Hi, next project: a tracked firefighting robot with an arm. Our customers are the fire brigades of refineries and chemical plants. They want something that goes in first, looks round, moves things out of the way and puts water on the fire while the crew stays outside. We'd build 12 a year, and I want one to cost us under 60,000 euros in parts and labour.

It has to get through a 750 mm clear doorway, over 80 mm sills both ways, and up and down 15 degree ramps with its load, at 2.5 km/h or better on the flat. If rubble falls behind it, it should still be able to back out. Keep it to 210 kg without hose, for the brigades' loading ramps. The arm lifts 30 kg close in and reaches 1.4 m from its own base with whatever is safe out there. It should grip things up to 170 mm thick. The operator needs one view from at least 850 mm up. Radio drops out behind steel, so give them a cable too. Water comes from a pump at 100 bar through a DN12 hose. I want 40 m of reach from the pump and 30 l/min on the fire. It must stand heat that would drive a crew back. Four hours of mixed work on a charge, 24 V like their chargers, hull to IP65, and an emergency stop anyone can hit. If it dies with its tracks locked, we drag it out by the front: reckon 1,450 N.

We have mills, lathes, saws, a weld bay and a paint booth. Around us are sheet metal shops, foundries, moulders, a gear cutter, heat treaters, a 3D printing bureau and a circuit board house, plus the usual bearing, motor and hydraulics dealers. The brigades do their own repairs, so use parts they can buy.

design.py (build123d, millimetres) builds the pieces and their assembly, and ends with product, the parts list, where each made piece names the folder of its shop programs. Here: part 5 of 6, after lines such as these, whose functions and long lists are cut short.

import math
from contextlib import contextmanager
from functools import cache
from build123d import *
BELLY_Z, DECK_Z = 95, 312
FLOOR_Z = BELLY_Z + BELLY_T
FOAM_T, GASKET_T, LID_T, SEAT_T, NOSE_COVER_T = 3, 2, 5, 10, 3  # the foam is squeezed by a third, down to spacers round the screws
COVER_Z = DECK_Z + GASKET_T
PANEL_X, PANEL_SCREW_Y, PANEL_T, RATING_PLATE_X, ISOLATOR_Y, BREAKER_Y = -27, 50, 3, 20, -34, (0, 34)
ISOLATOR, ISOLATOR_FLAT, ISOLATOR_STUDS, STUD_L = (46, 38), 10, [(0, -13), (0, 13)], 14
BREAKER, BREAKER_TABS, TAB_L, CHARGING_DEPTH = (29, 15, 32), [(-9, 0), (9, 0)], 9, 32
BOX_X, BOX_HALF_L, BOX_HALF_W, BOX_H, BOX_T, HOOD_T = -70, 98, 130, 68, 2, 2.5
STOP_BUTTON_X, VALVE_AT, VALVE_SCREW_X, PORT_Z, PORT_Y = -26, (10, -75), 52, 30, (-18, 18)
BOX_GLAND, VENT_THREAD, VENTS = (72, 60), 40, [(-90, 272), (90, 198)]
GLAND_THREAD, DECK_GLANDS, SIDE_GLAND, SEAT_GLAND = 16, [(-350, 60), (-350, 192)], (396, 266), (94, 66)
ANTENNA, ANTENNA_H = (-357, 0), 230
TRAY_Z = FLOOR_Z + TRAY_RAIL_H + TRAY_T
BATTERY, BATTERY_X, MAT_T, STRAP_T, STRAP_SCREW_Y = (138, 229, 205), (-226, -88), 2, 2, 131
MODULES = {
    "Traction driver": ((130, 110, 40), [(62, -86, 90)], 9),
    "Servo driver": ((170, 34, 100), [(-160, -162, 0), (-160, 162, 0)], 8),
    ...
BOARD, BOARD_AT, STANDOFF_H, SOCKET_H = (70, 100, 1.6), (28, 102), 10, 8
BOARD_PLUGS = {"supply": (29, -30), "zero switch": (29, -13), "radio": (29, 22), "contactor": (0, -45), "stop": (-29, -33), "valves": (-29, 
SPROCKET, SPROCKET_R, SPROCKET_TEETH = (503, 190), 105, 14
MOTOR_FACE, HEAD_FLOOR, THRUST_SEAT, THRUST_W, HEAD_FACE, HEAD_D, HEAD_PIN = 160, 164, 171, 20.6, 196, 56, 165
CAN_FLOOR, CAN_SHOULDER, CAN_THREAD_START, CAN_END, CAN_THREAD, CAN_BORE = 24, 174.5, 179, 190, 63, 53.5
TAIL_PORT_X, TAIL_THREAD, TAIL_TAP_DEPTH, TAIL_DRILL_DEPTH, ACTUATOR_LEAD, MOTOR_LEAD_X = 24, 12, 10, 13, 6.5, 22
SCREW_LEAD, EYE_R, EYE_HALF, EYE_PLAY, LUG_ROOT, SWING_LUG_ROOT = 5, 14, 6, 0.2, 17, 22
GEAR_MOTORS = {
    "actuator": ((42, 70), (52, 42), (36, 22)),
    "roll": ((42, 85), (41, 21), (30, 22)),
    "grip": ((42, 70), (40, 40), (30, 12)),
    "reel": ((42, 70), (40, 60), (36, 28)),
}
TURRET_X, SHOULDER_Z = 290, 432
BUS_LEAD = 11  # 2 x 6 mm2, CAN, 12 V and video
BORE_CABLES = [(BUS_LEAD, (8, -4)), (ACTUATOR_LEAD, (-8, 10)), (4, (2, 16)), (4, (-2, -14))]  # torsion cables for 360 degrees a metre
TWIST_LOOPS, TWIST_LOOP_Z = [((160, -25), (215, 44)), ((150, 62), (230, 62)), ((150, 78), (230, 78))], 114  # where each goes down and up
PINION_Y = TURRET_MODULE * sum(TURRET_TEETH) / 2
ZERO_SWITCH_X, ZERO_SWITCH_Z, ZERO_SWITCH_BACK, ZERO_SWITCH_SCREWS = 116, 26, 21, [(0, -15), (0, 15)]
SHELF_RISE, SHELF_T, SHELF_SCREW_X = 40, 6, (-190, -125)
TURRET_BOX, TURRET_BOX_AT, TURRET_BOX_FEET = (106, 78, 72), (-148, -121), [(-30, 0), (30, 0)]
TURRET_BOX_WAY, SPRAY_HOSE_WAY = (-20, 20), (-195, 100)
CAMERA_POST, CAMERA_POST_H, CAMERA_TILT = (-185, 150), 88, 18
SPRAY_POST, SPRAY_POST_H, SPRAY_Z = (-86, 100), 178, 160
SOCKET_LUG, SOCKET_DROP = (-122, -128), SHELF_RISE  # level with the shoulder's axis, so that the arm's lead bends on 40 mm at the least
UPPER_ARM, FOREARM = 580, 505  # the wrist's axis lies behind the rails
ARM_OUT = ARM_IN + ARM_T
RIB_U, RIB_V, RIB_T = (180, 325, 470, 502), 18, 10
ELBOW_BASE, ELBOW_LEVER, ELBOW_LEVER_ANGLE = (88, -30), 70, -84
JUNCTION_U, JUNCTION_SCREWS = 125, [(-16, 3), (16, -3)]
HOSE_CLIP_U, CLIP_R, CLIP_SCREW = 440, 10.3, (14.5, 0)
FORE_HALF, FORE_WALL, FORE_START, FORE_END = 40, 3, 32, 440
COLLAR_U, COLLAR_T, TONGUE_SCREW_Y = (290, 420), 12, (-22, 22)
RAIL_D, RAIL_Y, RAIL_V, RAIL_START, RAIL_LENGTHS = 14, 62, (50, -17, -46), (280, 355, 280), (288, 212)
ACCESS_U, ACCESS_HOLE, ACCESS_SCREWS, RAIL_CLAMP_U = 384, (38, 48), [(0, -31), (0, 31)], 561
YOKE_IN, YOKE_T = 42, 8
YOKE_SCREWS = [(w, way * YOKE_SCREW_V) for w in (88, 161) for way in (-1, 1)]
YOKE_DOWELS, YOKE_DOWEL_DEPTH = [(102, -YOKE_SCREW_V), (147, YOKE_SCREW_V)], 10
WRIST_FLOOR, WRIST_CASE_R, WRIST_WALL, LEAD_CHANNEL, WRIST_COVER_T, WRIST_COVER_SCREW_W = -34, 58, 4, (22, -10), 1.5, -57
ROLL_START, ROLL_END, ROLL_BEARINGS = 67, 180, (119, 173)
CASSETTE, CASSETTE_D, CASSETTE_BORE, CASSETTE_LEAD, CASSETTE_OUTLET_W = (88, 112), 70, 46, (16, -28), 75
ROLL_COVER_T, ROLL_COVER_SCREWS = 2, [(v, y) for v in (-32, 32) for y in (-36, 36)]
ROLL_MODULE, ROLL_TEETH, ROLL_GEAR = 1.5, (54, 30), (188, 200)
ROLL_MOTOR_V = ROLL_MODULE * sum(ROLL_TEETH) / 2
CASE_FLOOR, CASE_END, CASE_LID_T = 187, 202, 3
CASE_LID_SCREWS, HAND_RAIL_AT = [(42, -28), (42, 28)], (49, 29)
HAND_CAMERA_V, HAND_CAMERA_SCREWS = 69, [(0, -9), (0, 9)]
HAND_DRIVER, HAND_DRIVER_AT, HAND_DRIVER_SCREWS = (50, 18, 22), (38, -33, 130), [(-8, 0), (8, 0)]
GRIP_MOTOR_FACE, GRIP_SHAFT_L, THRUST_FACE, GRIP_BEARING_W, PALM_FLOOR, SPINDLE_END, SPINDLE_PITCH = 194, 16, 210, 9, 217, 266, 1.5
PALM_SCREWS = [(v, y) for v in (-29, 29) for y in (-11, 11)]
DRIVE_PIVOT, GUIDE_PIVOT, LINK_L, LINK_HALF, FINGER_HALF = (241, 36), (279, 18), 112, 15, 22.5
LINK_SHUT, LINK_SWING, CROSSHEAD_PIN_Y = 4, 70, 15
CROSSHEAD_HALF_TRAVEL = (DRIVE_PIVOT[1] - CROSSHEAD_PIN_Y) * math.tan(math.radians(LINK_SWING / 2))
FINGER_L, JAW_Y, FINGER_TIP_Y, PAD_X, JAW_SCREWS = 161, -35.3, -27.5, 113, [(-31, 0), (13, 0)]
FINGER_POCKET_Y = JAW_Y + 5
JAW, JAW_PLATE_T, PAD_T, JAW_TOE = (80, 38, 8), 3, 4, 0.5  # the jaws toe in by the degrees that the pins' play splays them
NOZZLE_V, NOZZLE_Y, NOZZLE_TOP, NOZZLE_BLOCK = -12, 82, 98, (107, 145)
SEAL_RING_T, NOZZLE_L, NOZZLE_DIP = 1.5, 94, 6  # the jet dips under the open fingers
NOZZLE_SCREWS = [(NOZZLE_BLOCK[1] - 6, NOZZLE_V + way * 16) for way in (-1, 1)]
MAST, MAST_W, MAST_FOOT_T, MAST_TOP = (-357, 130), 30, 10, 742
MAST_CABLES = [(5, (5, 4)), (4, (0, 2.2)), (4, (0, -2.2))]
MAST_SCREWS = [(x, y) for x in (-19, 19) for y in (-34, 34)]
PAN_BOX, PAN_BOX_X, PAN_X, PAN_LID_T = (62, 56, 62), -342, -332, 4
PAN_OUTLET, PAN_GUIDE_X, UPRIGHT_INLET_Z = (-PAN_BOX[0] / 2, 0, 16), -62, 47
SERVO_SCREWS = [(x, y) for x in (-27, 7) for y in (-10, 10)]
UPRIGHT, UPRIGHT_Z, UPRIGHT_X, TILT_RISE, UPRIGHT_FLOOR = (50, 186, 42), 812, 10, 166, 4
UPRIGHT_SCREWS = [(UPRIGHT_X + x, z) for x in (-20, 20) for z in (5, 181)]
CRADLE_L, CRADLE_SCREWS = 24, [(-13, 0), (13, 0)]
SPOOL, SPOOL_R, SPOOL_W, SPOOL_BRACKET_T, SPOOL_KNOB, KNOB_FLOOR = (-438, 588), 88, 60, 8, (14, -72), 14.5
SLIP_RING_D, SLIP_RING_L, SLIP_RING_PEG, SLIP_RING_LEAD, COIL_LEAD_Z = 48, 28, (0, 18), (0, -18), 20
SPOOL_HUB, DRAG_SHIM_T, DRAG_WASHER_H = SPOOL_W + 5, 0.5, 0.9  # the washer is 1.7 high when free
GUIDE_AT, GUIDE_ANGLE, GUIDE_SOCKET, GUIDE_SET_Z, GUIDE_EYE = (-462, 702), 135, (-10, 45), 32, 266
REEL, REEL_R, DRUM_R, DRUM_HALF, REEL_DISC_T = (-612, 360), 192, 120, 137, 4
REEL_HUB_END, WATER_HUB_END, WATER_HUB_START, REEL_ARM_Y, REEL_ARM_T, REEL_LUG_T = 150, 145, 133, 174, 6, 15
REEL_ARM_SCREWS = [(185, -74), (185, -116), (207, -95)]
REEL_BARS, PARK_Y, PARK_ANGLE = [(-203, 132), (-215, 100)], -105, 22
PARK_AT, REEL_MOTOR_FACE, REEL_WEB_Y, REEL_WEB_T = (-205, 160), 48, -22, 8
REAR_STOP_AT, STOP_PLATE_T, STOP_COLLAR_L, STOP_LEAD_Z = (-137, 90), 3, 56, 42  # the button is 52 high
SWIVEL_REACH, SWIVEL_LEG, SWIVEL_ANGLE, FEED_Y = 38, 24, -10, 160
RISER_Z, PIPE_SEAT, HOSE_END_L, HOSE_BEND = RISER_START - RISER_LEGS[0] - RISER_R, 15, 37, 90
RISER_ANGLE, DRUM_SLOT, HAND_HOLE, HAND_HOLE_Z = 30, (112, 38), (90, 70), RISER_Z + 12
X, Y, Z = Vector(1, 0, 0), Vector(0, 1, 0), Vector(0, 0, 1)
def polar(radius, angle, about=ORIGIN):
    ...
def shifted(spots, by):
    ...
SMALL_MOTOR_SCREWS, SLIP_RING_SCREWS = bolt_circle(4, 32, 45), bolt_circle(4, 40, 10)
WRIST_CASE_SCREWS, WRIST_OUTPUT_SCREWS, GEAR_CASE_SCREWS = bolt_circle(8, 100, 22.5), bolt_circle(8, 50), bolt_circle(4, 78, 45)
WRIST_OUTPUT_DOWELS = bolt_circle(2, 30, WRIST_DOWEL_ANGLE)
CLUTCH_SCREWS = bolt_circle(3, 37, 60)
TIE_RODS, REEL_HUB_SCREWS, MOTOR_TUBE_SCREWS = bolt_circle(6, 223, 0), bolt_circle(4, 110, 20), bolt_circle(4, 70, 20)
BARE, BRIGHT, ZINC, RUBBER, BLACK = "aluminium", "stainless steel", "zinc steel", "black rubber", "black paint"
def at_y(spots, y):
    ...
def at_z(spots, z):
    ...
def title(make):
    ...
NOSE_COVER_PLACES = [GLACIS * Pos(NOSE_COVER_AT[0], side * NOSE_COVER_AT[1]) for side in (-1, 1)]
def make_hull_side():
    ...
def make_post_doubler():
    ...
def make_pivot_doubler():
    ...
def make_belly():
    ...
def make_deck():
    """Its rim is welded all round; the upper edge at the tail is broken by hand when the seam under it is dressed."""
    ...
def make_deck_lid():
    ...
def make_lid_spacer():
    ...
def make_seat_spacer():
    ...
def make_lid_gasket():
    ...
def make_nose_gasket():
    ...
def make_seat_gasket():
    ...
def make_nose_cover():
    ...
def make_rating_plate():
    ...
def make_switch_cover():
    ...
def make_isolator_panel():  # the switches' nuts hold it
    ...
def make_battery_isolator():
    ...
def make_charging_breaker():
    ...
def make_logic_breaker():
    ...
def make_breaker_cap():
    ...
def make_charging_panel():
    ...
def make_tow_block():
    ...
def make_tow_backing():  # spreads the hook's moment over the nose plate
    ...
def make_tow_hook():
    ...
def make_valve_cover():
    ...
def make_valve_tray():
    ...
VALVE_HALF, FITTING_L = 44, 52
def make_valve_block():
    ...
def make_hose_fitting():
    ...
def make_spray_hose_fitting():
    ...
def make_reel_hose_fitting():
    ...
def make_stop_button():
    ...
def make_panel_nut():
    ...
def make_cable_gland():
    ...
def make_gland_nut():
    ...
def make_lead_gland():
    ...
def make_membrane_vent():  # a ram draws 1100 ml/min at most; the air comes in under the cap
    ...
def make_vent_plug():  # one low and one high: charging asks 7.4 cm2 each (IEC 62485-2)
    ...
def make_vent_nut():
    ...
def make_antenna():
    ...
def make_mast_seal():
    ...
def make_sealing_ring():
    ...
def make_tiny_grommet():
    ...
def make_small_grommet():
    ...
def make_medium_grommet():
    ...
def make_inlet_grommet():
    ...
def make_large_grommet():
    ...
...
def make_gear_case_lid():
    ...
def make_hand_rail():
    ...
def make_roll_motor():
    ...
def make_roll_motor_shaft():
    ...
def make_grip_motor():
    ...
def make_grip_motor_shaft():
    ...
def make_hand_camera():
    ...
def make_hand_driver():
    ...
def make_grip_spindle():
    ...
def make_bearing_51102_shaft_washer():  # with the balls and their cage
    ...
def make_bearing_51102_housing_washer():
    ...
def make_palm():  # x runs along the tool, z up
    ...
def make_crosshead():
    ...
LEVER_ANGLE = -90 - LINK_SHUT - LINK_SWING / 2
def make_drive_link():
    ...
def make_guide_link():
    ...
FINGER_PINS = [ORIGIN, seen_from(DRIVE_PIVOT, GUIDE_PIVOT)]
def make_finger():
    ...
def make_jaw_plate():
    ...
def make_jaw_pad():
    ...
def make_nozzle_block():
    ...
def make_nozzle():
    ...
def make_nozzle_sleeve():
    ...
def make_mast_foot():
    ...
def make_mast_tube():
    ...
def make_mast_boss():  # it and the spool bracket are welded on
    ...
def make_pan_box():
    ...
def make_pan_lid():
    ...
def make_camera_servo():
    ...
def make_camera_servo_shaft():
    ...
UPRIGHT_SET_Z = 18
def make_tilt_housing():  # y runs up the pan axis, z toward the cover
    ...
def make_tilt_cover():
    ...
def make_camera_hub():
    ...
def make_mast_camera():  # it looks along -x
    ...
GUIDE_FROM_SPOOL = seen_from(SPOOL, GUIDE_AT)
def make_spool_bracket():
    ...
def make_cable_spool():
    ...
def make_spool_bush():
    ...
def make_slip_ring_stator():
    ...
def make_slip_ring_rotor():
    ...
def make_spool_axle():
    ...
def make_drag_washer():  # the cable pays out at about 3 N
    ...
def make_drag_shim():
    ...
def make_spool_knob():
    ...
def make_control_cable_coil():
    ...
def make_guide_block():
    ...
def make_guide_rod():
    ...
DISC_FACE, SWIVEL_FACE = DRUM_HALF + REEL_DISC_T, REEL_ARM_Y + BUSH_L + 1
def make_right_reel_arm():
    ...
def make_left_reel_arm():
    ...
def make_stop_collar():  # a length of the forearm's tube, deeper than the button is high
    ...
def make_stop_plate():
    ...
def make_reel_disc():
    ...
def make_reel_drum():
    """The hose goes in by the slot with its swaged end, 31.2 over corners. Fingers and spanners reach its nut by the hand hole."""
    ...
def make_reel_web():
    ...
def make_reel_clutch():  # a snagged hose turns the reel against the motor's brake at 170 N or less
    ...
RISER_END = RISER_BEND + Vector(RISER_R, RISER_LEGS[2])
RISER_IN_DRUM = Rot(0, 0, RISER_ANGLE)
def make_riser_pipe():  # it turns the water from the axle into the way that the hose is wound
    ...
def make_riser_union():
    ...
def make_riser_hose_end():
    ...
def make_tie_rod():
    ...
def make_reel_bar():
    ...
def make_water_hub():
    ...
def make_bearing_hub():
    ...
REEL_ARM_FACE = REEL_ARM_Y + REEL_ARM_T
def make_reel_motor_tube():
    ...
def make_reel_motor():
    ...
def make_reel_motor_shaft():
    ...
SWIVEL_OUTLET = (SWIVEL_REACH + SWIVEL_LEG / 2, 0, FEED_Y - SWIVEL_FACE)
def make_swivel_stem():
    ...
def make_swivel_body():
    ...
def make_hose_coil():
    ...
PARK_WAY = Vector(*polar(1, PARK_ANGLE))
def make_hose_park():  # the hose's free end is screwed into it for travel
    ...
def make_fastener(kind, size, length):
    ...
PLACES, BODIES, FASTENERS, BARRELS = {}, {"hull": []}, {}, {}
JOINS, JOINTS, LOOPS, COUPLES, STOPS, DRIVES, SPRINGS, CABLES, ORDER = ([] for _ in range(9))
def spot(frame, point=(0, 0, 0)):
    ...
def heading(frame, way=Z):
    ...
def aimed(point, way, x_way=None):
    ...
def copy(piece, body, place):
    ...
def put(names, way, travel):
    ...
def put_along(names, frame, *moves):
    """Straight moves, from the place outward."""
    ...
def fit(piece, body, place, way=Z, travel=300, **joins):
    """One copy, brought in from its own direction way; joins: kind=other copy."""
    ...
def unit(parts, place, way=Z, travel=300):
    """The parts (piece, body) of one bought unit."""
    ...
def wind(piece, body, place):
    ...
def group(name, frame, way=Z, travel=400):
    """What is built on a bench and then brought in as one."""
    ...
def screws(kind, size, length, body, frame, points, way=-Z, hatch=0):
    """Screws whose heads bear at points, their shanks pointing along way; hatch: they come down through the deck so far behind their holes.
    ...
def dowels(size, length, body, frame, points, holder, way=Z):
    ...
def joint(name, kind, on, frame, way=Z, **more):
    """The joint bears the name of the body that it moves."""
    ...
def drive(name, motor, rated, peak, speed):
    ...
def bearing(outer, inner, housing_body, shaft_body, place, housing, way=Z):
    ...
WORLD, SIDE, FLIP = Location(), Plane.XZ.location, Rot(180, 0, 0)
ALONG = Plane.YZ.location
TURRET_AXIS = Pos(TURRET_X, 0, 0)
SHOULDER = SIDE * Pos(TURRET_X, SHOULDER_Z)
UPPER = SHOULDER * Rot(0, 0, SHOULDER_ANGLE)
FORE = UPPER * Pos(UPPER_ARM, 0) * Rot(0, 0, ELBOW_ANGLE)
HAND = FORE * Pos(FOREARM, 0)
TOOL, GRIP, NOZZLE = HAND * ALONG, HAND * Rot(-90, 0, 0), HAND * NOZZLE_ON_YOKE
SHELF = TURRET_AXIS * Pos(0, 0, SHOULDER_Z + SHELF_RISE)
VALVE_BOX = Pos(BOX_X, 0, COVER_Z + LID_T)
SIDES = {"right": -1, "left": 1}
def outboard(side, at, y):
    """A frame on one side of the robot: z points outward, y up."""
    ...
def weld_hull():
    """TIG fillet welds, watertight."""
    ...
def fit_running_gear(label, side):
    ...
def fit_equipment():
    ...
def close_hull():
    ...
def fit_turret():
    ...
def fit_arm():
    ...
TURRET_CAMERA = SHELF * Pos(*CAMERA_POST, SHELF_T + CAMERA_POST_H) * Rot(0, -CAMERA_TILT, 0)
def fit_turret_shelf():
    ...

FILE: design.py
def fit_wrist():
    wrist, rotor = joint("wrist", "hinge", "elbow", HAND, range=[-90, 90]), joint("wrist rotor", "hinge", "elbow", HAND)
    collars = [FORE * Pos(u, 0) * ALONG for u in COLLAR_U]
    fit(make_rear_collar, "elbow", collars[0])
    fit(make_front_collar, "elbow", collars[1])
    with group("wrist drive", HAND, X):
        fit(make_wrist_housing, "elbow", HAND)
        case, armature, output = unit([(make_wrist_drive, "elbow"), (make_wrist_rotor, rotor), (make_wrist_output, wrist)], HAND)
        screws("Sunk", 5, 16, "elbow", HAND, at_z(WRIST_CASE_SCREWS, -FORE_HALF), Z)
        fit(make_wrist_cover, "elbow", HAND * Pos(0, 0, FORE_HALF))
        screws("Button", 3, 6, "elbow", HAND, at_z(WRIST_COVER_SCREWS, FORE_HALF + WRIST_COVER_T))
    for way in (-1, 1):
        screws("Set", 6, 10, "elbow", collars[0], [(way * COLLAR_HALF, 0, 0)], X * -way)
        screws("Button", 6, 25, "elbow", FORE, at_y(TONGUE_SCREWS, way * COLLAR_HALF), Y * -way)
    access = FORE * Pos(ACCESS_U, 0)
    fit(make_cable_gland, "elbow", access * Pos(0, 0, -FORE_HALF) * FLIP)
    fit(make_gland_nut, "elbow", access * Pos(0, 0, FORE_WALL - FORE_HALF))
    fit(make_access_cover, "elbow", access * Pos(0, 0, FORE_HALF))
    screws("Button", 3, 6, "elbow", access, at_z(ACCESS_SCREWS, FORE_HALF + 2))
    right, left = (HAND * Pos(0, 0, way * (YOKE_IN + YOKE_T)) for way in (1, -1))
    with group("right yoke", right):
        plate = fit(make_right_yoke, wrist, right)
        dowels(6, 2 * YOKE_T, wrist, right, at_z(WRIST_OUTPUT_DOWELS + YOKE_DOWELS, -YOKE_T), plate)
    screws("Sunk", 6, 16, wrist, right, at_z(WRIST_OUTPUT_SCREWS, 0))
    for piece, start, at in zip((make_long_rail, make_short_rail, make_short_rail), RAIL_START, RAIL_SPOTS):
        fit(piece, "elbow", FORE * ALONG * Pos(*at, start))
    for frame, rails in zip(collars, (RAIL_V[::2], RAIL_V)):
        screws("Set", 5, 8, "elbow", frame, [(v, COLLAR_EAR, 0) for v in rails], -Y)
    clamp = FORE * ALONG * Pos(*RAIL_SPOTS[0], RAIL_CLAMP_U)
    fit(make_rail_clamp, "elbow", clamp)
    screws("Set", 5, 8, "elbow", clamp, [(RAIL_D / 2 + 8, 0, 0)], -X)
    with group("hand", TOOL, -Y):
        fit_roll(wrist)
        fit_gripper("hand roll")
    screws("Sunk", 5, 16, wrist, right, at_z(YOKE_SCREWS, 0))
    yoke = fit(make_left_yoke, wrist, left, -Z)
    screws("Sunk", 5, 16, wrist, left, at_z(YOKE_SCREWS, 0), Z)
    fit(make_yoke_bush, wrist, left, -Z, press=yoke)
    fit(make_shoulder_screw, "elbow", HAND * Pos(0, 0, -FORE_HALF) * FLIP)
    nozzle = NOZZLE * aimed((NOZZLE_BLOCK[1] + SEAL_RING_T, NOZZLE_V, NOZZLE_Y), X)
    fit(make_nozzle_block, wrist, NOZZLE)
    screws("Cap", 5, 55, wrist, NOZZLE, at_z(NOZZLE_SCREWS, NOZZLE_TOP))
    fit(make_sealing_ring, wrist, nozzle * Pos(0, 0, -SEAL_RING_T))
    fit(make_nozzle_sleeve, wrist, nozzle)
    fit(make_nozzle, wrist, nozzle)
    fit(make_hose_fitting, wrist, NOZZLE * aimed((NOZZLE_BLOCK[0], NOZZLE_V, NOZZLE_Y), -X, Y), travel=60)
    COUPLES.append({"follows": rotor, "drive": wrist, "ratio": -160, "between": [armature, output], "unit": True})
    drive(wrist, (case, armature), 166, 300, 15)


def fit_roll(wrist):
    motor_place = TOOL * Pos(*ROLL_MOTOR_AT, ROLL_END)
    roll, pinion_body = joint("hand roll", "hinge", wrist, TOOL * Pos(0, 0, ROLL_END), range=[-180, 180]), joint("roll pinion", "hinge", wrist, motor_place)
    spindle = joint("grip spindle", "hinge", roll, TOOL * Pos(0, 0, THRUST_FACE))
    housing = fit(make_roll_housing, wrist, TOOL)
    fit(make_hand_driver, wrist, TOOL * HAND_DRIVER_SEAT.location)
    screws("Cap", 3, 30, wrist, TOOL * HAND_DRIVER_SEAT.location, at_z(HAND_DRIVER_SCREWS, HAND_DRIVER[2]))
    rings = []
    for z in ROLL_BEARINGS:
        if rings:
            fit(make_roll_spacer, wrist, TOOL)
        rings.append(bearing(make_bearing_6810_outer, make_bearing_6810_inner, wrist, roll, TOOL * Pos(0, 0, z), housing))
    fit(make_gear_case, wrist, TOOL)
    motor = [copy(make_roll_motor, wrist, motor_place), copy(make_roll_motor_shaft, pinion_body, motor_place * Rot(0, 0, 180 / ROLL_TEETH[1]))]
    put(motor, heading(TOOL, -Z), 150)
    screws("Sunk", 4, 16, wrist, TOOL, at_z(CASE_SCREWS, CASE_FLOOR))
    fit(make_hand_rail, wrist, TOOL * Pos(*HAND_RAIL_AT, ROLL_END) * FLIP)
    with group("roll tube", TOOL):
        tube = fit(make_roll_tube, roll, TOOL)
        unit([(make_grip_motor, roll), (make_grip_motor_shaft, spindle)], TOOL * Pos(0, 0, GRIP_MOTOR_FACE), -Z)
        screws("Sunk", 4, 12, roll, TOOL, at_z(SMALL_MOTOR_SCREWS, ROLL_GEAR[1]))
    JOINS.extend([ring, tube, "press"] for ring in rings)
    fit(make_roll_circlip, roll, TOOL * Pos(0, 0, ROLL_BEARINGS[0] - 2.05), -Z)
    unit([(make_cassette_case, wrist), (make_cassette_hub, roll)], TOOL, -Z)
    screws("Set", 4, 6, wrist, TOOL, [(0, CASSETTE_D / 2 + 6, CASSETTE_SCREW[2])], -Y)
    fit(make_tiny_grommet, wrist, TOOL * aimed(CASSETTE_OUTLET, X), travel=15, press=housing)
    fit(make_roll_cover, wrist, TOOL * Pos(0, 0, ROLL_START), -Z)
    screws("Button", 3, 8, wrist, TOOL, at_z(ROLL_COVER_SCREWS, ROLL_START - ROLL_COVER_T), Z)
    pinion = fit(make_roll_pinion, pinion_body, TOOL * Pos(*ROLL_MOTOR_AT) * Rot(0, 0, 180 / ROLL_TEETH[1]))
    lid = TOOL * Pos(0, 0, CASE_END)
    with group("gear case lid", TOOL):
        fit(make_gear_case_lid, wrist, lid)
        fit(make_hand_camera, wrist, lid * Pos(HAND_CAMERA_V, 0, CASE_LID_T))
        screws("Sunk", 3, 8, wrist, lid * Pos(HAND_CAMERA_V, 0), at_z(HAND_CAMERA_SCREWS, 0), Z)
    screws("Button", 3, 8, wrist, lid, at_z(CASE_LID_SCREWS, CASE_LID_T))
    ratio = ROLL_TEETH[0] / ROLL_TEETH[1]
    COUPLES.append({"follows": pinion_body, "drive": roll, "ratio": -ratio, "between": [pinion, tube]})
    drive(roll, motor, 15 * ratio * 0.95, 22 * ratio * 0.95, 9 * 6 / ratio)


def fit_gripper(roll):
    """The spindle draws the crosshead back, whose pins turn two parallelograms shut."""
    centre = GRIP * Pos(DRIVE_PIVOT[0] - CROSSHEAD_HALF_TRAVEL, 0)
    slide = joint("crosshead", "slide", roll, centre, X, range=[0, 2 * CROSSHEAD_HALF_TRAVEL])
    spindle = fit(make_grip_spindle, "grip spindle", TOOL)
    unit([(make_bearing_51102_shaft_washer, "grip spindle"), (make_bearing_51102_housing_washer, roll)], TOOL * Pos(0, 0, THRUST_FACE))
    palm = fit(make_palm, roll, GRIP, X)
    screws("Cap", 5, 25, roll, TOOL, at_z(PALM_SCREWS, PALM_FLOOR))
    with group("crosshead", TOOL):
        nut = fit(make_crosshead, slide, centre)
        dowels(6, 30, slide, centre, [(0, side * CROSSHEAD_PIN_Y, 0) for side in SIDES.values()], nut)
    for label, name, frame in (("left", "grip", GRIP), ("right", "right drive link", GRIP * FLIP)):
        first, second = (frame * Pos(*at) * Rot(0, 0, LINK_SHUT) for at in (DRIVE_PIVOT, GUIDE_PIVOT))
        knuckle = frame * Pos(*polar(LINK_L, LINK_SHUT, DRIVE_PIVOT))
        link = joint(name, "hinge", roll, first, **({"range": [0, LINK_SWING]} if name == "grip" else {}))
        guide, jaw = joint(f"{label} guide link", "hinge", roll, second), joint(f"{label} finger", "hinge", link, knuckle)
        fit(make_drive_link, link, first, Vector(*polar(-1, LEVER_ANGLE)))
        fit(make_guide_link, guide, second, X)
        dowels(8, 45, roll, frame, at_z([DRIVE_PIVOT, GUIDE_PIVOT], 0), palm)
        with group(jaw, knuckle, X):
            toed = knuckle * Rot(0, 0, -JAW_TOE)
            face = toed * Pos(PAD_X, JAW_Y) * Rot(90, 0, 0)
            finger = fit(make_finger, jaw, toed)
            plate = fit(make_jaw_plate, jaw, face)
            screws("Button", 3, 8, jaw, face, at_z(JAW_SCREWS, JAW_Y - FINGER_POCKET_Y), Z)
            fit(make_jaw_pad, jaw, face * Pos(0, 0, JAW_PLATE_T), glue=plate)
        dowels(8, 45, jaw, knuckle, at_z(FINGER_PINS, 0), finger)
        LOOPS.append({"between": [guide, jaw], "at": spot(knuckle, FINGER_PINS[1]), "axis": heading(frame)})
        LOOPS.append({"between": [link, slide], "type": "slot", "at": spot(frame, (DRIVE_PIVOT[0] - CROSSHEAD_HALF_TRAVEL, CROSSHEAD_PIN_Y)),
                      "axis": heading(frame), "along": heading(first, Vector(*polar(1, LEVER_ANGLE)))})
    COUPLES.append({"follows": "grip spindle", "drive": slide, "ratio": -360 / SPINDLE_PITCH, "between": [spindle, nut]})
    drive("grip", ("Grip motor-1", "Grip motor shaft-1"), 2 * 0.6 * LINK_L, 2 * 0.92 * LINK_L, 7)  # 600 N at each jaw when nearly shut, 520 N half open


PAN = SIDE * Pos(PAN_X, UPRIGHT_Z, -MAST[1])
TILT = outboard(1, (PAN_X + UPRIGHT_X, UPRIGHT_Z + TILT_RISE), MAST[1] + UPRIGHT[2] / 2)
SPOOL_BRACKET = SIDE * Pos(*SPOOL, MAST_W / 2 - MAST[1])

def fit_mast():
    foot, box = Pos(*MAST, DECK_Z), Pos(PAN_BOX_X, MAST[1], MAST_TOP)
    lid, servo = box * Pos(0, 0, PAN_BOX[2]), Pos(PAN_X, MAST[1], MAST_TOP + PAN_BOX[2])
    spool_place, boss = SPOOL_BRACKET * Pos(0, 0, SPOOL_BRACKET_T), Pos(MAST[0] + MAST_W / 2, MAST[1], SPOOL[1]) * ALONG
    guide = SPOOL_BRACKET * Pos(*GUIDE_FROM_SPOOL, SPOOL_BRACKET_T + 12.5) * Rot(0, 0, GUIDE_ANGLE) * ALONG
    pan, tilt = joint("pan", "hinge", "hull", servo, range=[-170, 170]), joint("tilt", "hinge", "pan", TILT, -Z, range=[-60, 60])
    spool = joint("spool", "hinge", "hull", spool_place, holds_by=["Drag washer-1", "Drag shim-1"])
    with group("mast", WORLD):
        plate = fit(make_mast_foot, "hull", foot)
        tube = fit(make_mast_tube, "hull", foot * Pos(0, 0, MAST_FOOT_T), weld=plate)
        shell = fit(make_pan_box, "hull", box, weld=tube)
        bracket = fit(make_spool_bracket, "hull", SPOOL_BRACKET, weld=tube)
        fit(make_guide_block, "hull", guide, Y, weld=bracket)
        fit(make_mast_boss, "hull", boss, weld=tube)
        fit(make_mast_seal, "hull", foot * Pos(0, 0, MAST_FOOT_T / 2), -Z, 30, press=plate)
    screws("Cap", 6, 16, "hull", foot, at_z(MAST_SCREWS, MAST_FOOT_T))
    screws("Set", 6, 35, "hull", boss, [(0, 0, 35)])
    fit(make_small_grommet, "hull", box * aimed(PAN_OUTLET, -X), travel=15, press=shell)
    with group("pan drive", WORLD):
        cover = fit(make_pan_lid, "hull", lid)
        fit(make_small_grommet, "hull", lid * Pos(PAN_GUIDE_X, 0, PAN_LID_T), travel=15, press=cover)
        motor = [copy(make_camera_servo, "hull", servo), copy(make_camera_servo_shaft, pan, servo * Rot(0, 0, 180))]
        put(motor, [0, 0, -1], 60)
        screws("Button", 3, 10, "hull", servo, at_z(SERVO_SCREWS, PAN_LID_T))
        drive(pan, motor, 3, 5, 30)
    screws("Button", 3, 10, "hull", lid, at_z(lid_screws(PAN_BOX), PAN_LID_T))
    with group("tilt housing", PAN, Y):
        upright = fit(make_tilt_housing, pan, PAN)
        fit(make_eye_bush, pan, PAN * aimed((0, EYE_HALF, 0), -Y), travel=30, press=upright)
    fit(make_small_grommet, pan, PAN * aimed((UPRIGHT_X - UPRIGHT[0] / 2, UPRIGHT_INLET_Z, 0), -X), travel=15, press=upright)
    screws("Set", 5, 12, pan, PAN, [(-15, UPRIGHT_SET_Z, 0)], X)
    inside = TILT * Pos(0, 0, -UPRIGHT_FLOOR) * Rot(0, 0, 90)
    drive(tilt, unit([(make_camera_servo, pan), (make_camera_servo_shaft, tilt)], inside, -Z), 3, 5, 30)
    screws("Button", 3, 10, pan, inside, at_z(SERVO_SCREWS, UPRIGHT_FLOOR))
    fit(make_tilt_cover, pan, PAN * Pos(0, 0, UPRIGHT[2] / 2))
    screws("Button", 3, 8, pan, PAN, at_z(UPRIGHT_SCREWS, UPRIGHT[2] / 2 + 2))
    hub = TILT * Pos(0, 0, 3)
    with group("mast camera", TILT):
        fit(make_camera_hub, tilt, hub)
        fit(make_mast_camera, tilt, hub * Pos(0, 0, CRADLE_L))
        screws("Sunk", 4, 30, tilt, hub, at_z(CRADLE_SCREWS, 0), Z)
    screws("Set", 5, 12, tilt, hub, [(0, 15, CRADLE_L / 2)], -Y)
    rod = fit(make_guide_rod, "hull", guide)
    screws("Set", 5, 6, "hull", guide, [(0, 12.5, GUIDE_SET_Z)], -Y)
    for way in (-1, 1):
        fit(make_tiny_grommet, "hull", guide * aimed((0, way * 6.5, GUIDE_EYE), Y * way), travel=15, press=rod)
    fit(make_tiny_grommet, "hull", SPOOL_BRACKET * Pos(*SLIP_RING_LEAD) * FLIP, travel=15, press=bracket)
    with group("spool", spool_place):
        core = fit(make_cable_spool, spool, spool_place)
        unit([(make_slip_ring_stator, "hull"), (make_slip_ring_rotor, spool)], spool_place, -Z)
        screws("Cap", 4, 45, spool, spool_place, at_z(SLIP_RING_SCREWS, SPOOL_HUB))
        fit(make_spool_bush, spool, spool_place * Pos(0, 0, SLIP_RING_L + 2), press=core)
    wind(make_control_cable_coil, spool, spool_place)
    fit(make_spool_knob, spool, spool_place * Pos(*SPOOL_KNOB, SPOOL_W))
    screws("Cap", 5, 20, spool, spool_place, [(*SPOOL_KNOB, SPOOL_W + KNOB_FLOOR)])
    fit(make_drag_shim, spool, spool_place * Pos(0, 0, SPOOL_HUB))
    fit(make_drag_washer, "hull", spool_place * Pos(0, 0, SPOOL_HUB + DRAG_SHIM_T))
    fit(make_spool_axle, "hull", spool_place)
    fit(make_axle_nut, "hull", SPOOL_BRACKET * FLIP, travel=40)


REAR_STOP = outboard(-1, REEL, 0) * aimed((*REAR_STOP_AT, REEL_ARM_FACE + FORE_HALF), -X, Z)  # z points backward, x outward


def fit_reel():
    right, left = (outboard(side, REEL, 0) for side in SIDES.values())
    reel = joint("reel", "hinge", "hull", right)
    with group("reel", WORLD, -X):
        drum = fit(make_reel_drum, reel, right)
        web = left * Pos(0, 0, REEL_WEB_Y)
        fit(make_reel_web, reel, web, weld=drum)
        fit(make_reel_clutch, reel, web * Pos(0, 0, REEL_WEB_T))
        screws("Cap", 5, 16, reel, web, at_z(CLUTCH_SCREWS, 0), Z)
        for at in TIE_RODS:
            fit(make_tie_rod, reel, right * Pos(*at))
        hubs = []
        for out, hub in ((right, make_water_hub), (left, make_bearing_hub)):
            with group(title(hub).lower(), out):
                fit(make_reel_disc, reel, out)
                hubs.append(fit(hub, reel, out))
                if out is right:
                    screws("Sunk", 4, 8, reel, out, at_z(REEL_HUB_SCREWS, WATER_HUB_END))
                    union = fit(make_riser_union, reel, out * Pos(0, 0, WATER_HUB_START) * FLIP)
                    pipe = fit(make_riser_pipe, reel, out * RISER_IN_DRUM, -Z, crimp=union)
                else:
                    screws("Button", 4, 14, reel, out, at_z(REEL_HUB_SCREWS, REEL_HUB_END))
            screws("Button", 6, 16, reel, out, at_z(TIE_RODS, DISC_FACE))
            if out is right:
                hose_end = copy(make_riser_hose_end, reel, out * RISER_IN_DRUM * aimed(RISER_END, Y))
                put_along([hose_end], out * RISER_IN_DRUM, Y * (PIPE_SEAT + 1), -X * 48, Vector(*polar(REEL_R + 50, 90 - RISER_ANGLE)))
                JOINS.append([hose_end, pipe, "crimp"])  # the nuts close the cutting rings into the pipe
                fit(make_hose_coil, reel, out, -Z)
        ring = bearing(make_bearing_6810_outer, make_bearing_6810_inner, reel, "hull", left * Pos(0, 0, REEL_HUB_END - 7), hubs[1])
        with group("right reel arm", right):
            arm = fit(make_right_reel_arm, "hull", right * Pos(0, 0, REEL_ARM_Y))
            collar = fit(make_stop_collar, "hull", REAR_STOP, X, weld=arm)
            fit(make_stop_plate, "hull", REAR_STOP, X, weld=collar)
            fit(make_stop_button, "hull", REAR_STOP)
            fit(make_panel_nut, "hull", REAR_STOP * Pos(0, 0, -STOP_PLATE_T) * FLIP)
            fit(make_pivot_bush, "hull", right * Pos(0, 0, REEL_ARM_Y), -Z, press=arm)
        for at in REEL_BARS:
            fit(make_reel_bar, "hull", right * Pos(*at), -Z, 400)
        fit(make_hose_park, "hull", right * Pos(0, 0, -PARK_Y), -Z, 400)
        screws("Set", 5, 8, "hull", right, [(REEL_BARS[1][0], REEL_BARS[1][1] - 16, -PARK_Y)], Y)
        fit(make_left_reel_arm, "hull", right * Pos(0, 0, -REEL_ARM_FACE), -Z)
        for way in (-1, 1):
            screws("Button", 6, 16, "hull", right, at_z(REEL_BARS, way * REEL_ARM_FACE), Z * -way)
        with group("reel drive", left):
            fit(make_reel_motor_tube, "hull", left, press=ring)
            motor = unit([(make_reel_motor, "hull"), (make_reel_motor_shaft, reel)], left * Pos(0, 0, REEL_MOTOR_FACE) * FLIP, -Z)
            screws("Cap", 4, 12, "hull", left, at_z(SMALL_MOTOR_SCREWS, REEL_MOTOR_FACE - 6), Z)
        screws("Button", 5, 12, "hull", left, at_z(MOTOR_TUBE_SCREWS, REEL_ARM_FACE + 6))
        swivel = right * Pos(0, 0, SWIVEL_FACE) * Rot(0, 0, SWIVEL_ANGLE)
        unit([(make_swivel_stem, reel), (make_swivel_body, "hull")], swivel)
        fit(make_hose_fitting, "hull", swivel * aimed(SWIVEL_OUTLET, X, Y))
        fit(make_reel_hose_fitting, "hull", right * aimed((*PARK_AT, -PARK_Y), PARK_WAY), travel=30)
    for way in (-1, 1):
        screws("Button", 8, 20, "hull", right, at_z(REEL_ARM_SCREWS, way * REEL_ARM_FACE), Z * -way)
    drive(reel, motor, 15, 22, 68 * 6)  # 0.92 m/s off the bare drum


# ---------------------------------------------------------------- cables and hoses
PLUS, SIGNAL, PALE = "red rubber", "grey plastic", "#deded6 plastic"


def cable(diameter, finish, *runs, radius=0):
    """Each run is (body, frame, corner, ...); the corners are rounded to four diameters, or to radius."""
    corners = [(body, Vector(spot(frame, point))) for body, frame, *points in runs for point in points]
    legs = [b - a for (_, a), (_, b) in zip(corners, corners[1:])]
    tangents = [0, *[math.tan(math.radians(a.get_angle(b) / 2)) for a, b in zip(legs, legs[1:])], 0]
    room = [leg.length / max(a + b, 0.001) for leg, a, b in zip(legs, tangents, tangents[1:])]
    points = [(*corners[0], legs[0])]
    for k, (body, corner) in enumerate(corners[1:-1]):
        reach = tangents[k + 1] * min(radius or 4 * diameter, *room[k : k + 2])
        points += [(body, corner + leg.normalized() * way * reach, leg) for leg, way in zip(legs[k:], (-1, 1))]
    points.append((*corners[-1], legs[-1]))
    points = points[:1] + [b for a, b in zip(points, points[1:]) if (b[1] - a[1]).length > 0.5]
    CABLES.append({"d": diameter, "finish": finish, "through": [[body, spot(WORLD, p), heading(WORLD, leg.normalized())] for body, p, leg in points]})


def fixed(*corners):
    return "hull", WORLD, *corners


def plugged(name, socket, height, which=0, aside=0):
    """The two corners of a lead that rises from a unit's socket, or from a plug of the control board, to a height."""
    if name == "Control board":
        (x, y), z = shifted([BOARD_PLUGS[socket]], BOARD_AT)[0], TRAY_Z + STANDOFF_H + BOARD[2]
    else:
        size, places, _ = MODULES[name]
        (x, y), z = polar(module_sockets(name)[socket][0], places[which][2], places[which]), TRAY_Z + size[2] + SOCKET_H
    return [(x + aside, y, z), (x + aside, y, height)]


def into_actuator(link, behind=24):
    """The motor's own lead, from a corner behind the tail eye. Its crimped contacts pass the glands, and are then latched into the driver's keyed plug."""
    back = MOTOR_FACE - motor_back("actuator", 1)
    return f"{link} actuator", BARRELS[link], (TAIL_PORT_X, 0, -behind), (TAIL_PORT_X, 0, CAN_FLOOR + 2), (MOTOR_LEAD_X, 0, back - 10), (MOTOR_LEAD_X, 0, back)


def wire_switches():
    """Under the nose covers; gives the corners at which the long leads end."""
    right, left = (place * Pos(PANEL_X, 0, GASKET_T) for place in NOSE_COVER_PLACES)
    lug, tab, socket = 4.5 - ISOLATOR[1] - STUD_L, -BREAKER[2] - TAB_L / 2, NOSE_COVER_T - CHARGING_DEPTH
    (live, switched), (logic, charging), ((back, _), (front, _)) = (ISOLATOR_Y + y for _, y in ISOLATOR_STUDS), BREAKER_Y, BREAKER_TABS
    cable(3, PLUS, ("hull", right, (0, switched + 4, lug), (front, logic - 3, tab)))
    cable(4, PLUS, ("hull", right, (4, live, lug), (30, live, lug), (30, charging, tab), (front, charging, tab)))
    cable(4, PLUS, ("hull", right, (back, charging + 3, tab), (back, charging + 40, tab)), ("hull", left, (0, -26, socket - 20), (0, -26, socket)))
    ends = [[spot(right, (x, y, z)) for x in (-50, end)] for end, y, z in ((-4, live, lug), (-4, switched, lug), (back, logic, tab))]
    return *ends, [spot(left, (0, -18, z)) for z in (socket - 22, socket)]


def wire_supply():
    def pole(battery, side):
        return BATTERY_X[battery] + (1 - 2 * battery) * BATTERY_POLES[1][0], side * BATTERY_POLES[1][1], FLOOR_Z + MAT_T + BATTERY[2] - 18

    minus, plus = Vector(pole(0, -1)), Vector(pole(1, -1))
    live_stud, switched_stud, logic_tab, charging_minus = wire_switches()
    cable(9, PLUS, fixed(Vector(pole(0, 1)) + X * 8, Vector(pole(1, 1)) - X * 8))
    cable(9, PLUS, fixed(plus - Y * 8, plus - Y * 40, (10, plus.Y - 40, plus.Z), *plugged("Fuse holder", 0, plus.Z)[::-1]))
    cable(9, PLUS, fixed(*plugged("Fuse holder", 1, 225), (200, -153, 225), *live_stud))
    cable(9, PLUS, fixed(*plugged("Contactor", 2, 213), (230, -127, 213), *switched_stud))
    cable(9, PLUS, fixed(*plugged("Contactor", 0, 215), *plugged("Traction driver", 8, 215)[::-1]))
    cable(9, RUBBER, fixed(minus - Y * 8, minus - Y * 51, *plugged("Traction driver", 0, minus.Z)[::-1]))
    cable(8, RUBBER, fixed(*plugged("Servo driver", 7, 250), *plugged("Traction driver", 1, 250)[::-1]))
    cable(8, RUBBER, fixed(*plugged("Servo driver", 7, 250, 1), (20, 162, 250), *plugged("Traction driver", 7, 250)[::-1]))
    cable(5, RUBBER, fixed(minus - X * 8, minus - X * 24, minus - Vector(24, 40), (minus.X + 10, minus.Y - 40, 236), (0, minus.Y - 40, 236), (50, -96, 236), (380, -84, 236),
                           (420, 88, 262), *charging_minus))
    cable(3, RUBBER, fixed(minus + X * 8, minus + X * 20, minus + Vector(20, -32), (minus.X + 50, minus.Y - 32, 260), (-5, minus.Y - 32, 260),
                           *plugged("Control board", "supply", 224, aside=-2)[::-1]))
    cable(3, PLUS, fixed(*plugged("Control board", "supply", 236, aside=2), (150, 20, 234), (240, -106, 222), *logic_tab))
    cable(4, SIGNAL, fixed(*plugged("Control board", "contactor", 202), *plugged("Contactor", 1, 202)[::-1]))
    cable(5, SIGNAL, fixed(*plugged("Control board", "radio", 190), *plugged("Radio unit", 5, 190)[::-1]))
    cable(5, RUBBER, fixed(*plugged("Radio unit", 4, 228), (0, 134, 228), (-330, 134, 228), (*ANTENNA, 228), (*ANTENNA, DECK_Z - 18)))
    cable(4, SIGNAL, fixed(*plugged("Control board", "bus", 240), (-110, 140, 240), *plugged("Servo driver", 4, 240, 1)[::-1]))
    x, y = BOX_GLAND
    cable(4, SIGNAL, fixed(*plugged("Control board", "stop", 200)),
          ("hull", VALVE_BOX, (x - 2.2, y, -60), (x - 2.2, y, 42), (STOP_BUTTON_X, y, 42), (STOP_BUTTON_X, 10, 42)))
    cable(4, SIGNAL, fixed(*plugged("Control board", "valves", 200)),
          ("hull", VALVE_BOX, (x + 2.2, y, -50), (x + 2.2, y, 52), (VALVE_AT[0] + 12, 0, 52), (VALVE_AT[0] + 12, VALVE_AT[1] + PORT_Y[1] + 14, 52)))
    y = VALVE_AT[1] + PORT_Y[1]
    cable(4, SIGNAL, ("hull", VALVE_BOX, (STOP_BUTTON_X, -10, 50), (STOP_BUTTON_X, y, 50), (VALVE_AT[0] - 2, y, 50)))
    # From the first stop button under the swivel's hose and along the reel's right arm to the second
    y = -REEL_ARM_FACE - 2.5
    cable(4, RUBBER, ("hull", VALVE_BOX, (STOP_BUTTON_X - 10, 0, STOP_LEAD_Z), (-150, 0, STOP_LEAD_Z)),
          fixed((-335, -60, 330), (-335, -120, 316), (-335, y, 316), (-422, y, 321)), ("hull", REAR_STOP, (2.5 - FORE_HALF, 0, -26), (-10, 0, -26)))


def wire_running_gear():
    for which, (label, side) in enumerate(SIDES.items()):
        power, feedback = ((3, 4), (6, 5))[which]
        for diameter, finish, socket, aside, y, radius in ((8, RUBBER, power, 0, 100, 39), (4, RUBBER, feedback, 3, 35, 37), (4, SIGNAL, feedback, -3, 15, 24)):
            start, top = plugged("Traction driver", socket, 192 - aside, aside=aside)
            approach = [(x, side * y, z) for x, z in (polar(r, 205, SPROCKET) for r in (115, radius))]
            cable(diameter, finish, fixed(start, top, (140, *top[1:]), (220, top[1], 140 - aside), *approach))
        x, z = SIDE_GLAND
        cable(ACTUATOR_LEAD, RUBBER, fixed(*plugged("Servo driver", 6, 262, which), (0, side * 172, 262), (x, side * 172, z), (x, side * 250, z)), into_actuator(f"{label} swing", 22))
    cable(7, RUBBER, fixed(*plugged("Servo driver", 5, 274, 1), (140, 162, 274), (200, PINION_Y, 215), (TURRET_X - 35, PINION_Y, 215)))
    x, y = shifted([SEAT_GLAND], (TURRET_X, 0))[0]
    back, z = TURRET_X + ZERO_SWITCH_X + ZERO_SWITCH_BACK, COVER_Z + SEAT_T + ZERO_SWITCH_Z
    cable(4, RUBBER, fixed(*plugged("Control board", "zero switch", 210), (120, 106, 210), (190, 150, 180), (x, 150, 180), (x, y, 240), (x, y, z + 10), (back + 16, 36, z + 4),
                           (back + 16, 0, z), (back, 0, z)))
    x, y = DECK_GLANDS[1]
    cable(6, RUBBER, fixed(*plugged("Servo driver", 0, 250, 1), (x, y, 250), (x, y, 360), (REEL[0] + GEAR_MOTORS["reel"][2][0] / 2, y + 4, REEL[1])))


def wire_arm():
    way_x, way_y = shifted([TURRET_BOX_WAY], TURRET_BOX_AT)[0]
    block_y, (lug_x, lug_y) = TURRET_BOX_AT[1] + 7, SOCKET_LUG
    trunk, power, video, hand_video = (at for _, at in BORE_CABLES)

    def twist_loop(which, top):
        """It hangs free in the hull, and takes up the turret's twist."""
        down, up = TWIST_LOOPS[which]
        return [(*down, top), (*down, TWIST_LOOP_Z), (*up, TWIST_LOOP_Z), (*up, top)]

    cable(BUS_LEAD, RUBBER, fixed(*plugged("Traction driver", 2, 250), *twist_loop(0, 250)), ("hull", TURRET_AXIS, (*trunk, 250)),
          ("turret", SHELF, (*trunk, -82), (way_x + 15, -4, -84), (way_x + 2, way_y + 5, -84), (way_x + 2, way_y + 5, 18), (way_x + 12, block_y + 4, 38)))
    cable(4, PALE, fixed(*plugged("Radio unit", 0, 238), *twist_loop(1, 238)), ("hull", TURRET_AXIS, (*hand_video, 238)),
          ("turret", SHELF, (*hand_video, -92), (way_x + 26, -14, -94), (way_x + 7, way_y - 3, -94), (way_x + 7, way_y - 3, 20), (way_x + 24, block_y + 1, 32)))
    cable(9, PALE, ("turret", SHELF, (lug_x - 18, lug_y, -SOCKET_DROP), (way_x - 3, lug_y + 4, -SOCKET_DROP), (way_x - 3, way_y - 5, -5), (way_x - 1, block_y + 4, 36)))
    cable(ACTUATOR_LEAD, RUBBER, fixed(*plugged("Servo driver", 5, 274), (85, -162, 274), (165, 10, 262)), ("hull", TURRET_AXIS, (*power, 262)),
          ("turret", SHELF, (*power, -85)), ("turret", SHOULDER, (-88, -10, -20)), into_actuator("shoulder"))
    cable(4, PALE, fixed(*plugged("Radio unit", 1, 250), *twist_loop(2, 250)), ("hull", TURRET_AXIS, (*video, 250)),
          ("turret", SHELF, (*video, -95), (-120, 16, -95), (CAMERA_POST[0] - 80, CAMERA_POST[1] - 20, 0), (CAMERA_POST[0] - 180, CAMERA_POST[1], -10)),
          ("turret", TURRET_CAMERA, (-120, 0, -30), (-120, 0, 14)), radius=40)
    cable(3, PALE, ("turret", TURRET_CAMERA, (-8, 0, 102), (-70, 0, 112), (-160, 0, 84), (-160, 0, 22), (-142, 0, 22)), radius=15)
    box_z, strip_z, sensor_z = ARM_OUT + JUNCTION_INLET[2], ARM_OUT + STRIP_GAP, ARM_OUT + SENSOR_LEAD
    cable(BUS_LEAD, PALE, ("turret", SHELF, (lug_x + 80, lug_y, -SOCKET_DROP), (lug_x + 92, lug_y, -SOCKET_DROP)),
          ("shoulder", UPPER, (10, -12, 123), (78, JUNCTION_INLET[1], box_z), (JUNCTION_U - 10, JUNCTION_INLET[1], box_z)), radius=70)
    cable(3, SIGNAL, ("shoulder", UPPER, (8, 0, sensor_z), (40, 0, sensor_z), (52, SENSOR_INLET[1], sensor_z), (JUNCTION_U - 10, SENSOR_INLET[1], sensor_z)))
    cable(ACTUATOR_LEAD, RUBBER, ("shoulder", UPPER, (JUNCTION_U - 5, 3, strip_z), (JUNCTION_U - 5, 3, 46), (ELBOW_BASE[0] - 23, 3, 46)), into_actuator("elbow"))
    ribs_end = RIB_U[-1] + 20
    cable(8, RUBBER, ("shoulder", UPPER, (JUNCTION_U + 2.5, 1, strip_z), (JUNCTION_U + 2.5, 1, RIB_CABLE_Y - 2), (ribs_end, 2, RIB_CABLE_Y - 2), (UPPER_ARM - 35, 24, 0)),
          ("elbow", FORE, (12, 28, 0), (55, 0, 0), (FOREARM - WRIST_CASE_R, 0, 4.2)), radius=26)
    cable(3, RUBBER, ("shoulder", UPPER, (JUNCTION_U, -6, strip_z), (JUNCTION_U, -5, RIB_CABLE_Y + 2), (ribs_end + 8, -5, RIB_CABLE_Y + 2), (ribs_end + 8, -110, 60),
                      (*polar(115, ELBOW_LEAD_ANGLE, ELBOW_AT), sensor_z), (*polar(8, ELBOW_LEAD_ANGLE, ELBOW_AT), sensor_z)), radius=25)
    (length, width, height), (v, y, w) = HAND_DRIVER, HAND_DRIVER_AT
    cable(7, RUBBER, ("elbow", FORE, (FOREARM - WRIST_CASE_R, 0, -4), (ACCESS_U, 0, -4), (ACCESS_U, 0, -95)),
          ("wrist", HAND, (0, 75, -95), (w, v + height / 2, -90), (w, v + height / 2, y - width / 2)), radius=31)
    roll_w = ROLL_END - motor_back("roll", 0) - 10
    cable(4, RUBBER, ("wrist", TOOL, (v + height - 4, y - 4, w - length / 2), (v + height - 4, y - 4, roll_w), (ROLL_MOTOR_V - 3, -20, roll_w)))
    cable(3, RUBBER, ("wrist", TOOL, (v + height, y, w + 18), (v + height + 12, y, w + 18), (HAND_CAMERA_V, y - 3, CASE_END + 14), (HAND_CAMERA_V, -15, CASE_END + 14)))
    # The gripper's lead ends on each side of the cassette.
    outlet = (v + 14, CASSETTE_LEAD[1])
    cable(4, RUBBER, ("wrist", TOOL, (*outlet, w - length / 2), (*outlet, CASSETTE_OUTLET_W), (*CASSETTE_LEAD, CASSETTE_OUTLET_W), (*CASSETTE_LEAD, CASSETTE[0])))
    cable(4, RUBBER, ("hand roll", TOOL, (-27.5, 0, CASSETTE[0]), (-27.5, 0, CASSETTE_OUTLET_W), (-GEAR_MOTORS["grip"][2][0] / 2, 0, CASSETTE_OUTLET_W)))


def wire_mast():
    pan_lead, tilt_lead, video_lead = shifted([at for _, at in MAST_CABLES], MAST)
    hole_z, lid_x = MAST_TOP + PAN_OUTLET[2], PAN_BOX_X + PAN_GUIDE_X

    def slack_loop(x, y):
        """It hangs under the lid's eye, and is drawn up as the head pans."""
        down, low = x - 34, hole_z - 80
        return [(x, y, hole_z - 17), (x, y, hole_z), (down, y, hole_z), (down, y, low), (down - 42, y, low), (down - 42, y, hole_z - 30), (lid_x, y, hole_z + 18)]

    cable(5, SIGNAL, fixed(*plugged("Servo driver", 1, 262, 1), (*pan_lead, 262), (*pan_lead, MAST_TOP + PAN_BOX[2] - 34)))
    x, y = tilt_lead
    cable(4, PALE, fixed(*plugged("Servo driver", 2, 274, 1), (x, y + 28, 274), (x, y, 280), *slack_loop(x, y), (lid_x, y, UPRIGHT_Z + UPRIGHT_INLET_Z)),
          ("pan", PAN, (UPRIGHT_X, UPRIGHT_INLET_Z, 0), (UPRIGHT_X, TILT_RISE - 32, 0)))
    x, y = video_lead
    cable(4, PALE, fixed(*plugged("Radio unit", 3, 268), (0, 125, 268), (-300, 125, 268), (x, y, 255), *slack_loop(x, y), (lid_x, y, UPRIGHT_Z + 30)),
          ("tilt", TILT, (135, -90, 10), (135, -5, 52), (96, -5, 52)), radius=45)
    x, y = DECK_GLANDS[0]
    cable(4, PALE, fixed(*plugged("Radio unit", 2, 286), (0, 128, 286), (-318, 128, 286), (x, y, 280), (x, y, 302), (x, y, 400), (-400, 110, 470)),
          ("hull", SPOOL_BRACKET, (10, -80, -40), (*SLIP_RING_LEAD, -40), (*SLIP_RING_LEAD, SPOOL_BRACKET_T)), radius=30)
    cable(2, RUBBER, ("spool", SPOOL_BRACKET, *at_z([(SLIP_RING_D / 2, 0), (45, 0)], SPOOL_BRACKET_T + COIL_LEAD_Z)))
    eye_x, eye_z = polar(GUIDE_EYE, GUIDE_ANGLE, GUIDE_AT)
    cable(2, RUBBER, fixed((SPOOL[0] - 78, 72, SPOOL[1] - 28), (eye_x, 72, eye_z), (eye_x, 116, eye_z), (eye_x, 116, 620)))


def lay_hoses():
    """Reel, swivel, valve block; from there one hose to the nozzle and one to the spray head, both in a loose turn that gives the turret its whole range."""
    reel, port_z, ports = outboard(-1, REEL, 0), COVER_Z + LID_T + PORT_Z, [VALVE_AT[1] + y for y in PORT_Y]
    inlet, outlet = (BOX_X + VALVE_AT[0] + way * (VALVE_HALF + FITTING_L) for way in (-1, 1))
    cable(19, RUBBER, ("hull", reel, *at_z([polar(FITTING_L, PARK_ANGLE, PARK_AT), polar(150, PARK_ANGLE, PARK_AT), (40, REEL_R - 2)], -PARK_Y)), radius=250)
    cable(19, RUBBER, ("hull", reel, *at_z([(-REEL_R - 2, 0), (-REEL_R - 2, -130), (-70, -240), (70, -205), polar(REEL_R + 2, -42)], 60)), radius=250)
    mouth = RISER_END + Y * HOSE_END_L
    corner = mouth + Y * (HOSE_BEND + 9)
    bend = [mouth, corner, corner - X * (HOSE_BEND + 1)]
    cable(19, RUBBER, ("reel", reel * RISER_IN_DRUM, *bend), radius=HOSE_BEND)  # through the drum's slot into the first turn
    cable(16, RUBBER, ("hull", reel, *at_z([polar(SWIVEL_OUTLET[0] + FITTING_L, SWIVEL_ANGLE), polar(170, SWIVEL_ANGLE)], FEED_Y)),
          fixed((-340, -FEED_Y, 331), (-230, VALVE_AT[1], port_z), (inlet, VALVE_AT[1], port_z)), radius=120)
    x, y = SPRAY_HOSE_WAY
    cable(12, RUBBER, fixed((outlet, ports[0], port_z), (110, ports[0], port_z), (150, 0, 356), (200, 126, 368), (388, 124, 376), (452, 0, 378), (388, -124, 378)),
          ("turret", SHELF, (-10, -102, -90), (-220, -120, -100), (-245, 0, -100), (x, y, -85), (x, y, SHELF_T + SPRAY_Z), (SPRAY_POST[0] - 20 - FITTING_L, y, SHELF_T + SPRAY_Z)))
    cable(16, RUBBER, fixed((outlet, ports[1], port_z), (80, ports[1], port_z), (190, 140, 342), (404, 146, 368), (490, 0, 378), (404, -146, 374)),
          ("turret", TURRET_AXIS, (-20, -125, 372), (-115, -150, 372), (-105, -175, 460)),
          ("shoulder", UPPER, (40, 60, 150), (170, 125, 95), (275, 145, 70), (360, 150, -108), *[(HOSE_CLIP_U, v, -ARM_OUT - CLIP_R) for v in (75, 10, -10, -90)]),
          ("elbow", FORE, (80, -250, -20), (290, -240, 50), (440, -85, 95)), ("wrist", NOZZLE, (-35, NOZZLE_V, NOZZLE_Y), (NOZZLE_BLOCK[0] - FITTING_L, NOZZLE_V, NOZZLE_Y)), radius=250)


def build():
    weld_hull()
    fit_reel()
    for label, side in SIDES.items():
        fit_running_gear(label, side)
    fit_equipment()
    close_hull()
    fit_turret()
    fit_arm()
    fit_turret_shelf()
    fit_wrist()
    fit_mast()
    wire_supply()
    wire_running_gear()
    wire_arm()
    wire_mast()
    lay_hoses()


def water(frame, inlet, outlet, bore):
    return {"of": "water", "bar": 100, "in": spot(frame, inlet), "out": spot(frame, outlet), "bore": bore}

def copies(piece):
    """Every copy of a piece, or of a fastener by its name, in its place."""
    name, shape = (piece, make_fastener(*FASTENERS[piece])) if isinstance(piece, str) else (title(piece), piece())
    return [place * shape for place in PLACES[name]]


if __name__ == "__main__":
    build()
    assembly = Compound(children=[
        *copies(make_hull_side),  # Hull side
        *copies(make_post_doubler),  # Post doubler
        *copies(make_pivot_doubler),  # Pivot doubler
        *copies(make_belly),  # Belly
        *copies(make_deck),  # Deck
        *copies(make_deck_lid),  # Deck lid
        *copies(make_lid_spacer),  # Lid spacer
        *copies(make_seat_spacer),  # Seat spacer
        *copies(make_lid_gasket),  # Lid gasket
        *copies(make_nose_gasket),  # Nose gasket
        *copies(make_seat_gasket),  # Seat gasket
        *copies(make_nose_cover),  # Nose cover
        *copies(make_rating_plate),  # Rating plate
        *copies(make_switch_cover),  # Switch cover
        *copies(make_isolator_panel),  # Isolator panel
        *copies(make_battery_isolator),  # Battery isolator
        *copies(make_charging_breaker),  # Charging breaker
        *copies(make_logic_breaker),  # Logic breaker
        *copies(make_breaker_cap),  # Breaker cap
        *copies(make_charging_panel),  # Charging panel
        *copies(make_tow_block),  # Tow block
        *copies(make_tow_backing),  # Tow backing
        *copies(make_tow_hook),  # Tow hook
        *copies(make_valve_cover),  # Valve cover
        *copies(make_valve_tray),  # Valve tray
        *copies(make_valve_block),  # Valve block
        *copies(make_hose_fitting),  # Hose fitting
        *copies(make_spray_hose_fitting),  # Spray hose fitting
        *copies(make_reel_hose_fitting),  # Reel hose fitting
        *copies(make_stop_button),  # Stop button
        *copies(make_panel_nut),  # Panel nut
        *copies(make_cable_gland),  # Cable gland
        *copies(make_gland_nut),  # Gland nut
        *copies(make_lead_gland),  # Lead gland
        *copies(make_membrane_vent),  # Membrane vent
        *copies(make_vent_plug),  # Vent plug
        *copies(make_vent_nut),  # Vent nut
        *copies(make_antenna),  # Antenna
        *copies(make_mast_seal),  # Mast seal
        *copies(make_sealing_ring),  # Sealing ring
        *copies(make_tiny_grommet),  # Tiny grommet
        *copies(make_small_grommet),  # Small grommet
        *copies(make_medium_grommet),  # Medium grommet
        *copies(make_inlet_grommet),  # Inlet grommet
        *copies(make_large_grommet),  # Large grommet
        *copies(make_tray_rail),  # Tray rail
        *copies(make_equipment_tray),  # Equipment tray
        *copies(make_battery_mat),  # Battery mat
        *copies(make_battery_strap),  # Battery strap
        *copies(make_battery),  # Battery
        *copies(make_traction_driver),  # Traction driver
        *copies(make_servo_driver),  # Servo driver
        *copies(make_contactor),  # Contactor
        *copies(make_fuse_holder),  # Fuse holder
        *copies(make_radio_unit),  # Radio unit
        *copies(make_control_board),  # Control board
        *copies(make_tilt_sensor),  # Tilt sensor
        *copies(make_board_standoff),  # Board standoff
        *copies(make_track),  # Track
        *copies(make_bogie),  # Bogie
        *copies(make_bogie_bracket),  # Bogie bracket
        *copies(make_bogie_clamp),  # Bogie clamp
        *copies(make_bogie_screw),  # Bogie screw
        *copies(make_bogie_washer),  # Bogie washer
        *copies(make_big_wheel),  # Big wheel
        *copies(make_small_wheel),  # Small wheel
        *copies(make_tyre),  # Tyre
        *copies(make_wheel_axle),  # Wheel axle
        *copies(make_axle_nut),  # Axle nut
        *copies(make_bearing_3202_outer),  # Bearing 3202 outer
        *copies(make_bearing_3202_inner),  # Bearing 3202 inner
        *copies(make_bearing_6206_outer),  # Bearing 6206 outer
        *copies(make_bearing_6206_inner),  # Bearing 6206 inner
        *copies(make_bearing_6810_outer),  # Bearing 6810 outer
        *copies(make_bearing_6810_inner),  # Bearing 6810 inner
        *copies(make_bore_circlip),  # Bore circlip
        *copies(make_gas_circlip),  # Gas circlip
        *copies(make_pin_circlip),  # Pin circlip
        *copies(make_roll_circlip),  # Roll circlip
        *copies(make_drive_housing),  # Drive housing
        *copies(make_drive_shaft),  # Drive shaft
        *copies(make_drive_key),  # Drive key
        *copies(make_bearing_spacer),  # Bearing spacer
        *copies(make_shaft_seal),  # Shaft seal
        *copies(make_seal_sleeve),  # Seal sleeve
        *copies(make_sleeve_ring),  # Sleeve ring
        *copies(make_sprocket_drum),  # Sprocket drum
        *copies(make_sprocket_rim),  # Sprocket rim
        *copies(make_sprocket),  # Sprocket
        *copies(make_sprocket_cover),  # Sprocket cover
        *copies(make_end_washer),  # End washer
        *copies(make_traction_gear_case),  # Traction gear case
        *copies(make_traction_planet_carrier),  # Traction planet carrier
        *copies(make_traction_stator),  # Traction stator
        *copies(make_traction_rotor),  # Traction rotor
        *copies(make_traction_brake),  # Traction brake
        *copies(make_traction_encoder),  # Traction encoder
        *copies(make_swing_pivot),  # Swing pivot
        *copies(make_pivot_cap),  # Pivot cap
        *copies(make_pivot_bush),  # Pivot bush
        *copies(make_swing_crank),  # Swing crank
        *copies(make_tube_socket),  # Tube socket
        *copies(make_swing_tube),  # Swing tube
        *copies(make_tension_nut),  # Tension nut
        *copies(make_wiper_cap),  # Wiper cap
        *copies(make_plunger_wiper),  # Plunger wiper
        *copies(make_plunger_bush),  # Plunger bush
        *copies(make_stop_key),  # Stop key
        *copies(make_plunger),  # Plunger
        *copies(make_tension_spring),  # Tension spring
        *copies(make_inner_spring),  # Inner spring
        *copies(make_idler_eye),  # Idler eye
        *copies(make_actuator_post),  # Actuator post
        *copies(make_roller_bracket),  # Roller bracket
        *copies(make_roller_axle),  # Roller axle
        *copies(make_roller_spacer),  # Roller spacer
        *copies(make_ribbed_roller),  # Ribbed roller
        *copies(make_roller_cover),  # Roller cover
        *copies(make_motor_can),  # Motor can
        *copies(make_can_ring),  # Can ring
        *copies(make_actuator_head),  # Actuator head
        *copies(make_thrust_ring),  # Thrust ring
        *copies(make_swing_guide),  # Swing guide
        *copies(make_arm_guide),  # Arm guide
        *copies(make_swing_ram),  # Swing ram
        *copies(make_arm_ram),  # Arm ram
        *copies(make_swing_wiper),  # Swing wiper
        *copies(make_arm_wiper),  # Arm wiper
        *copies(make_swing_screw),  # Swing screw
        *copies(make_swing_nut),  # Swing nut
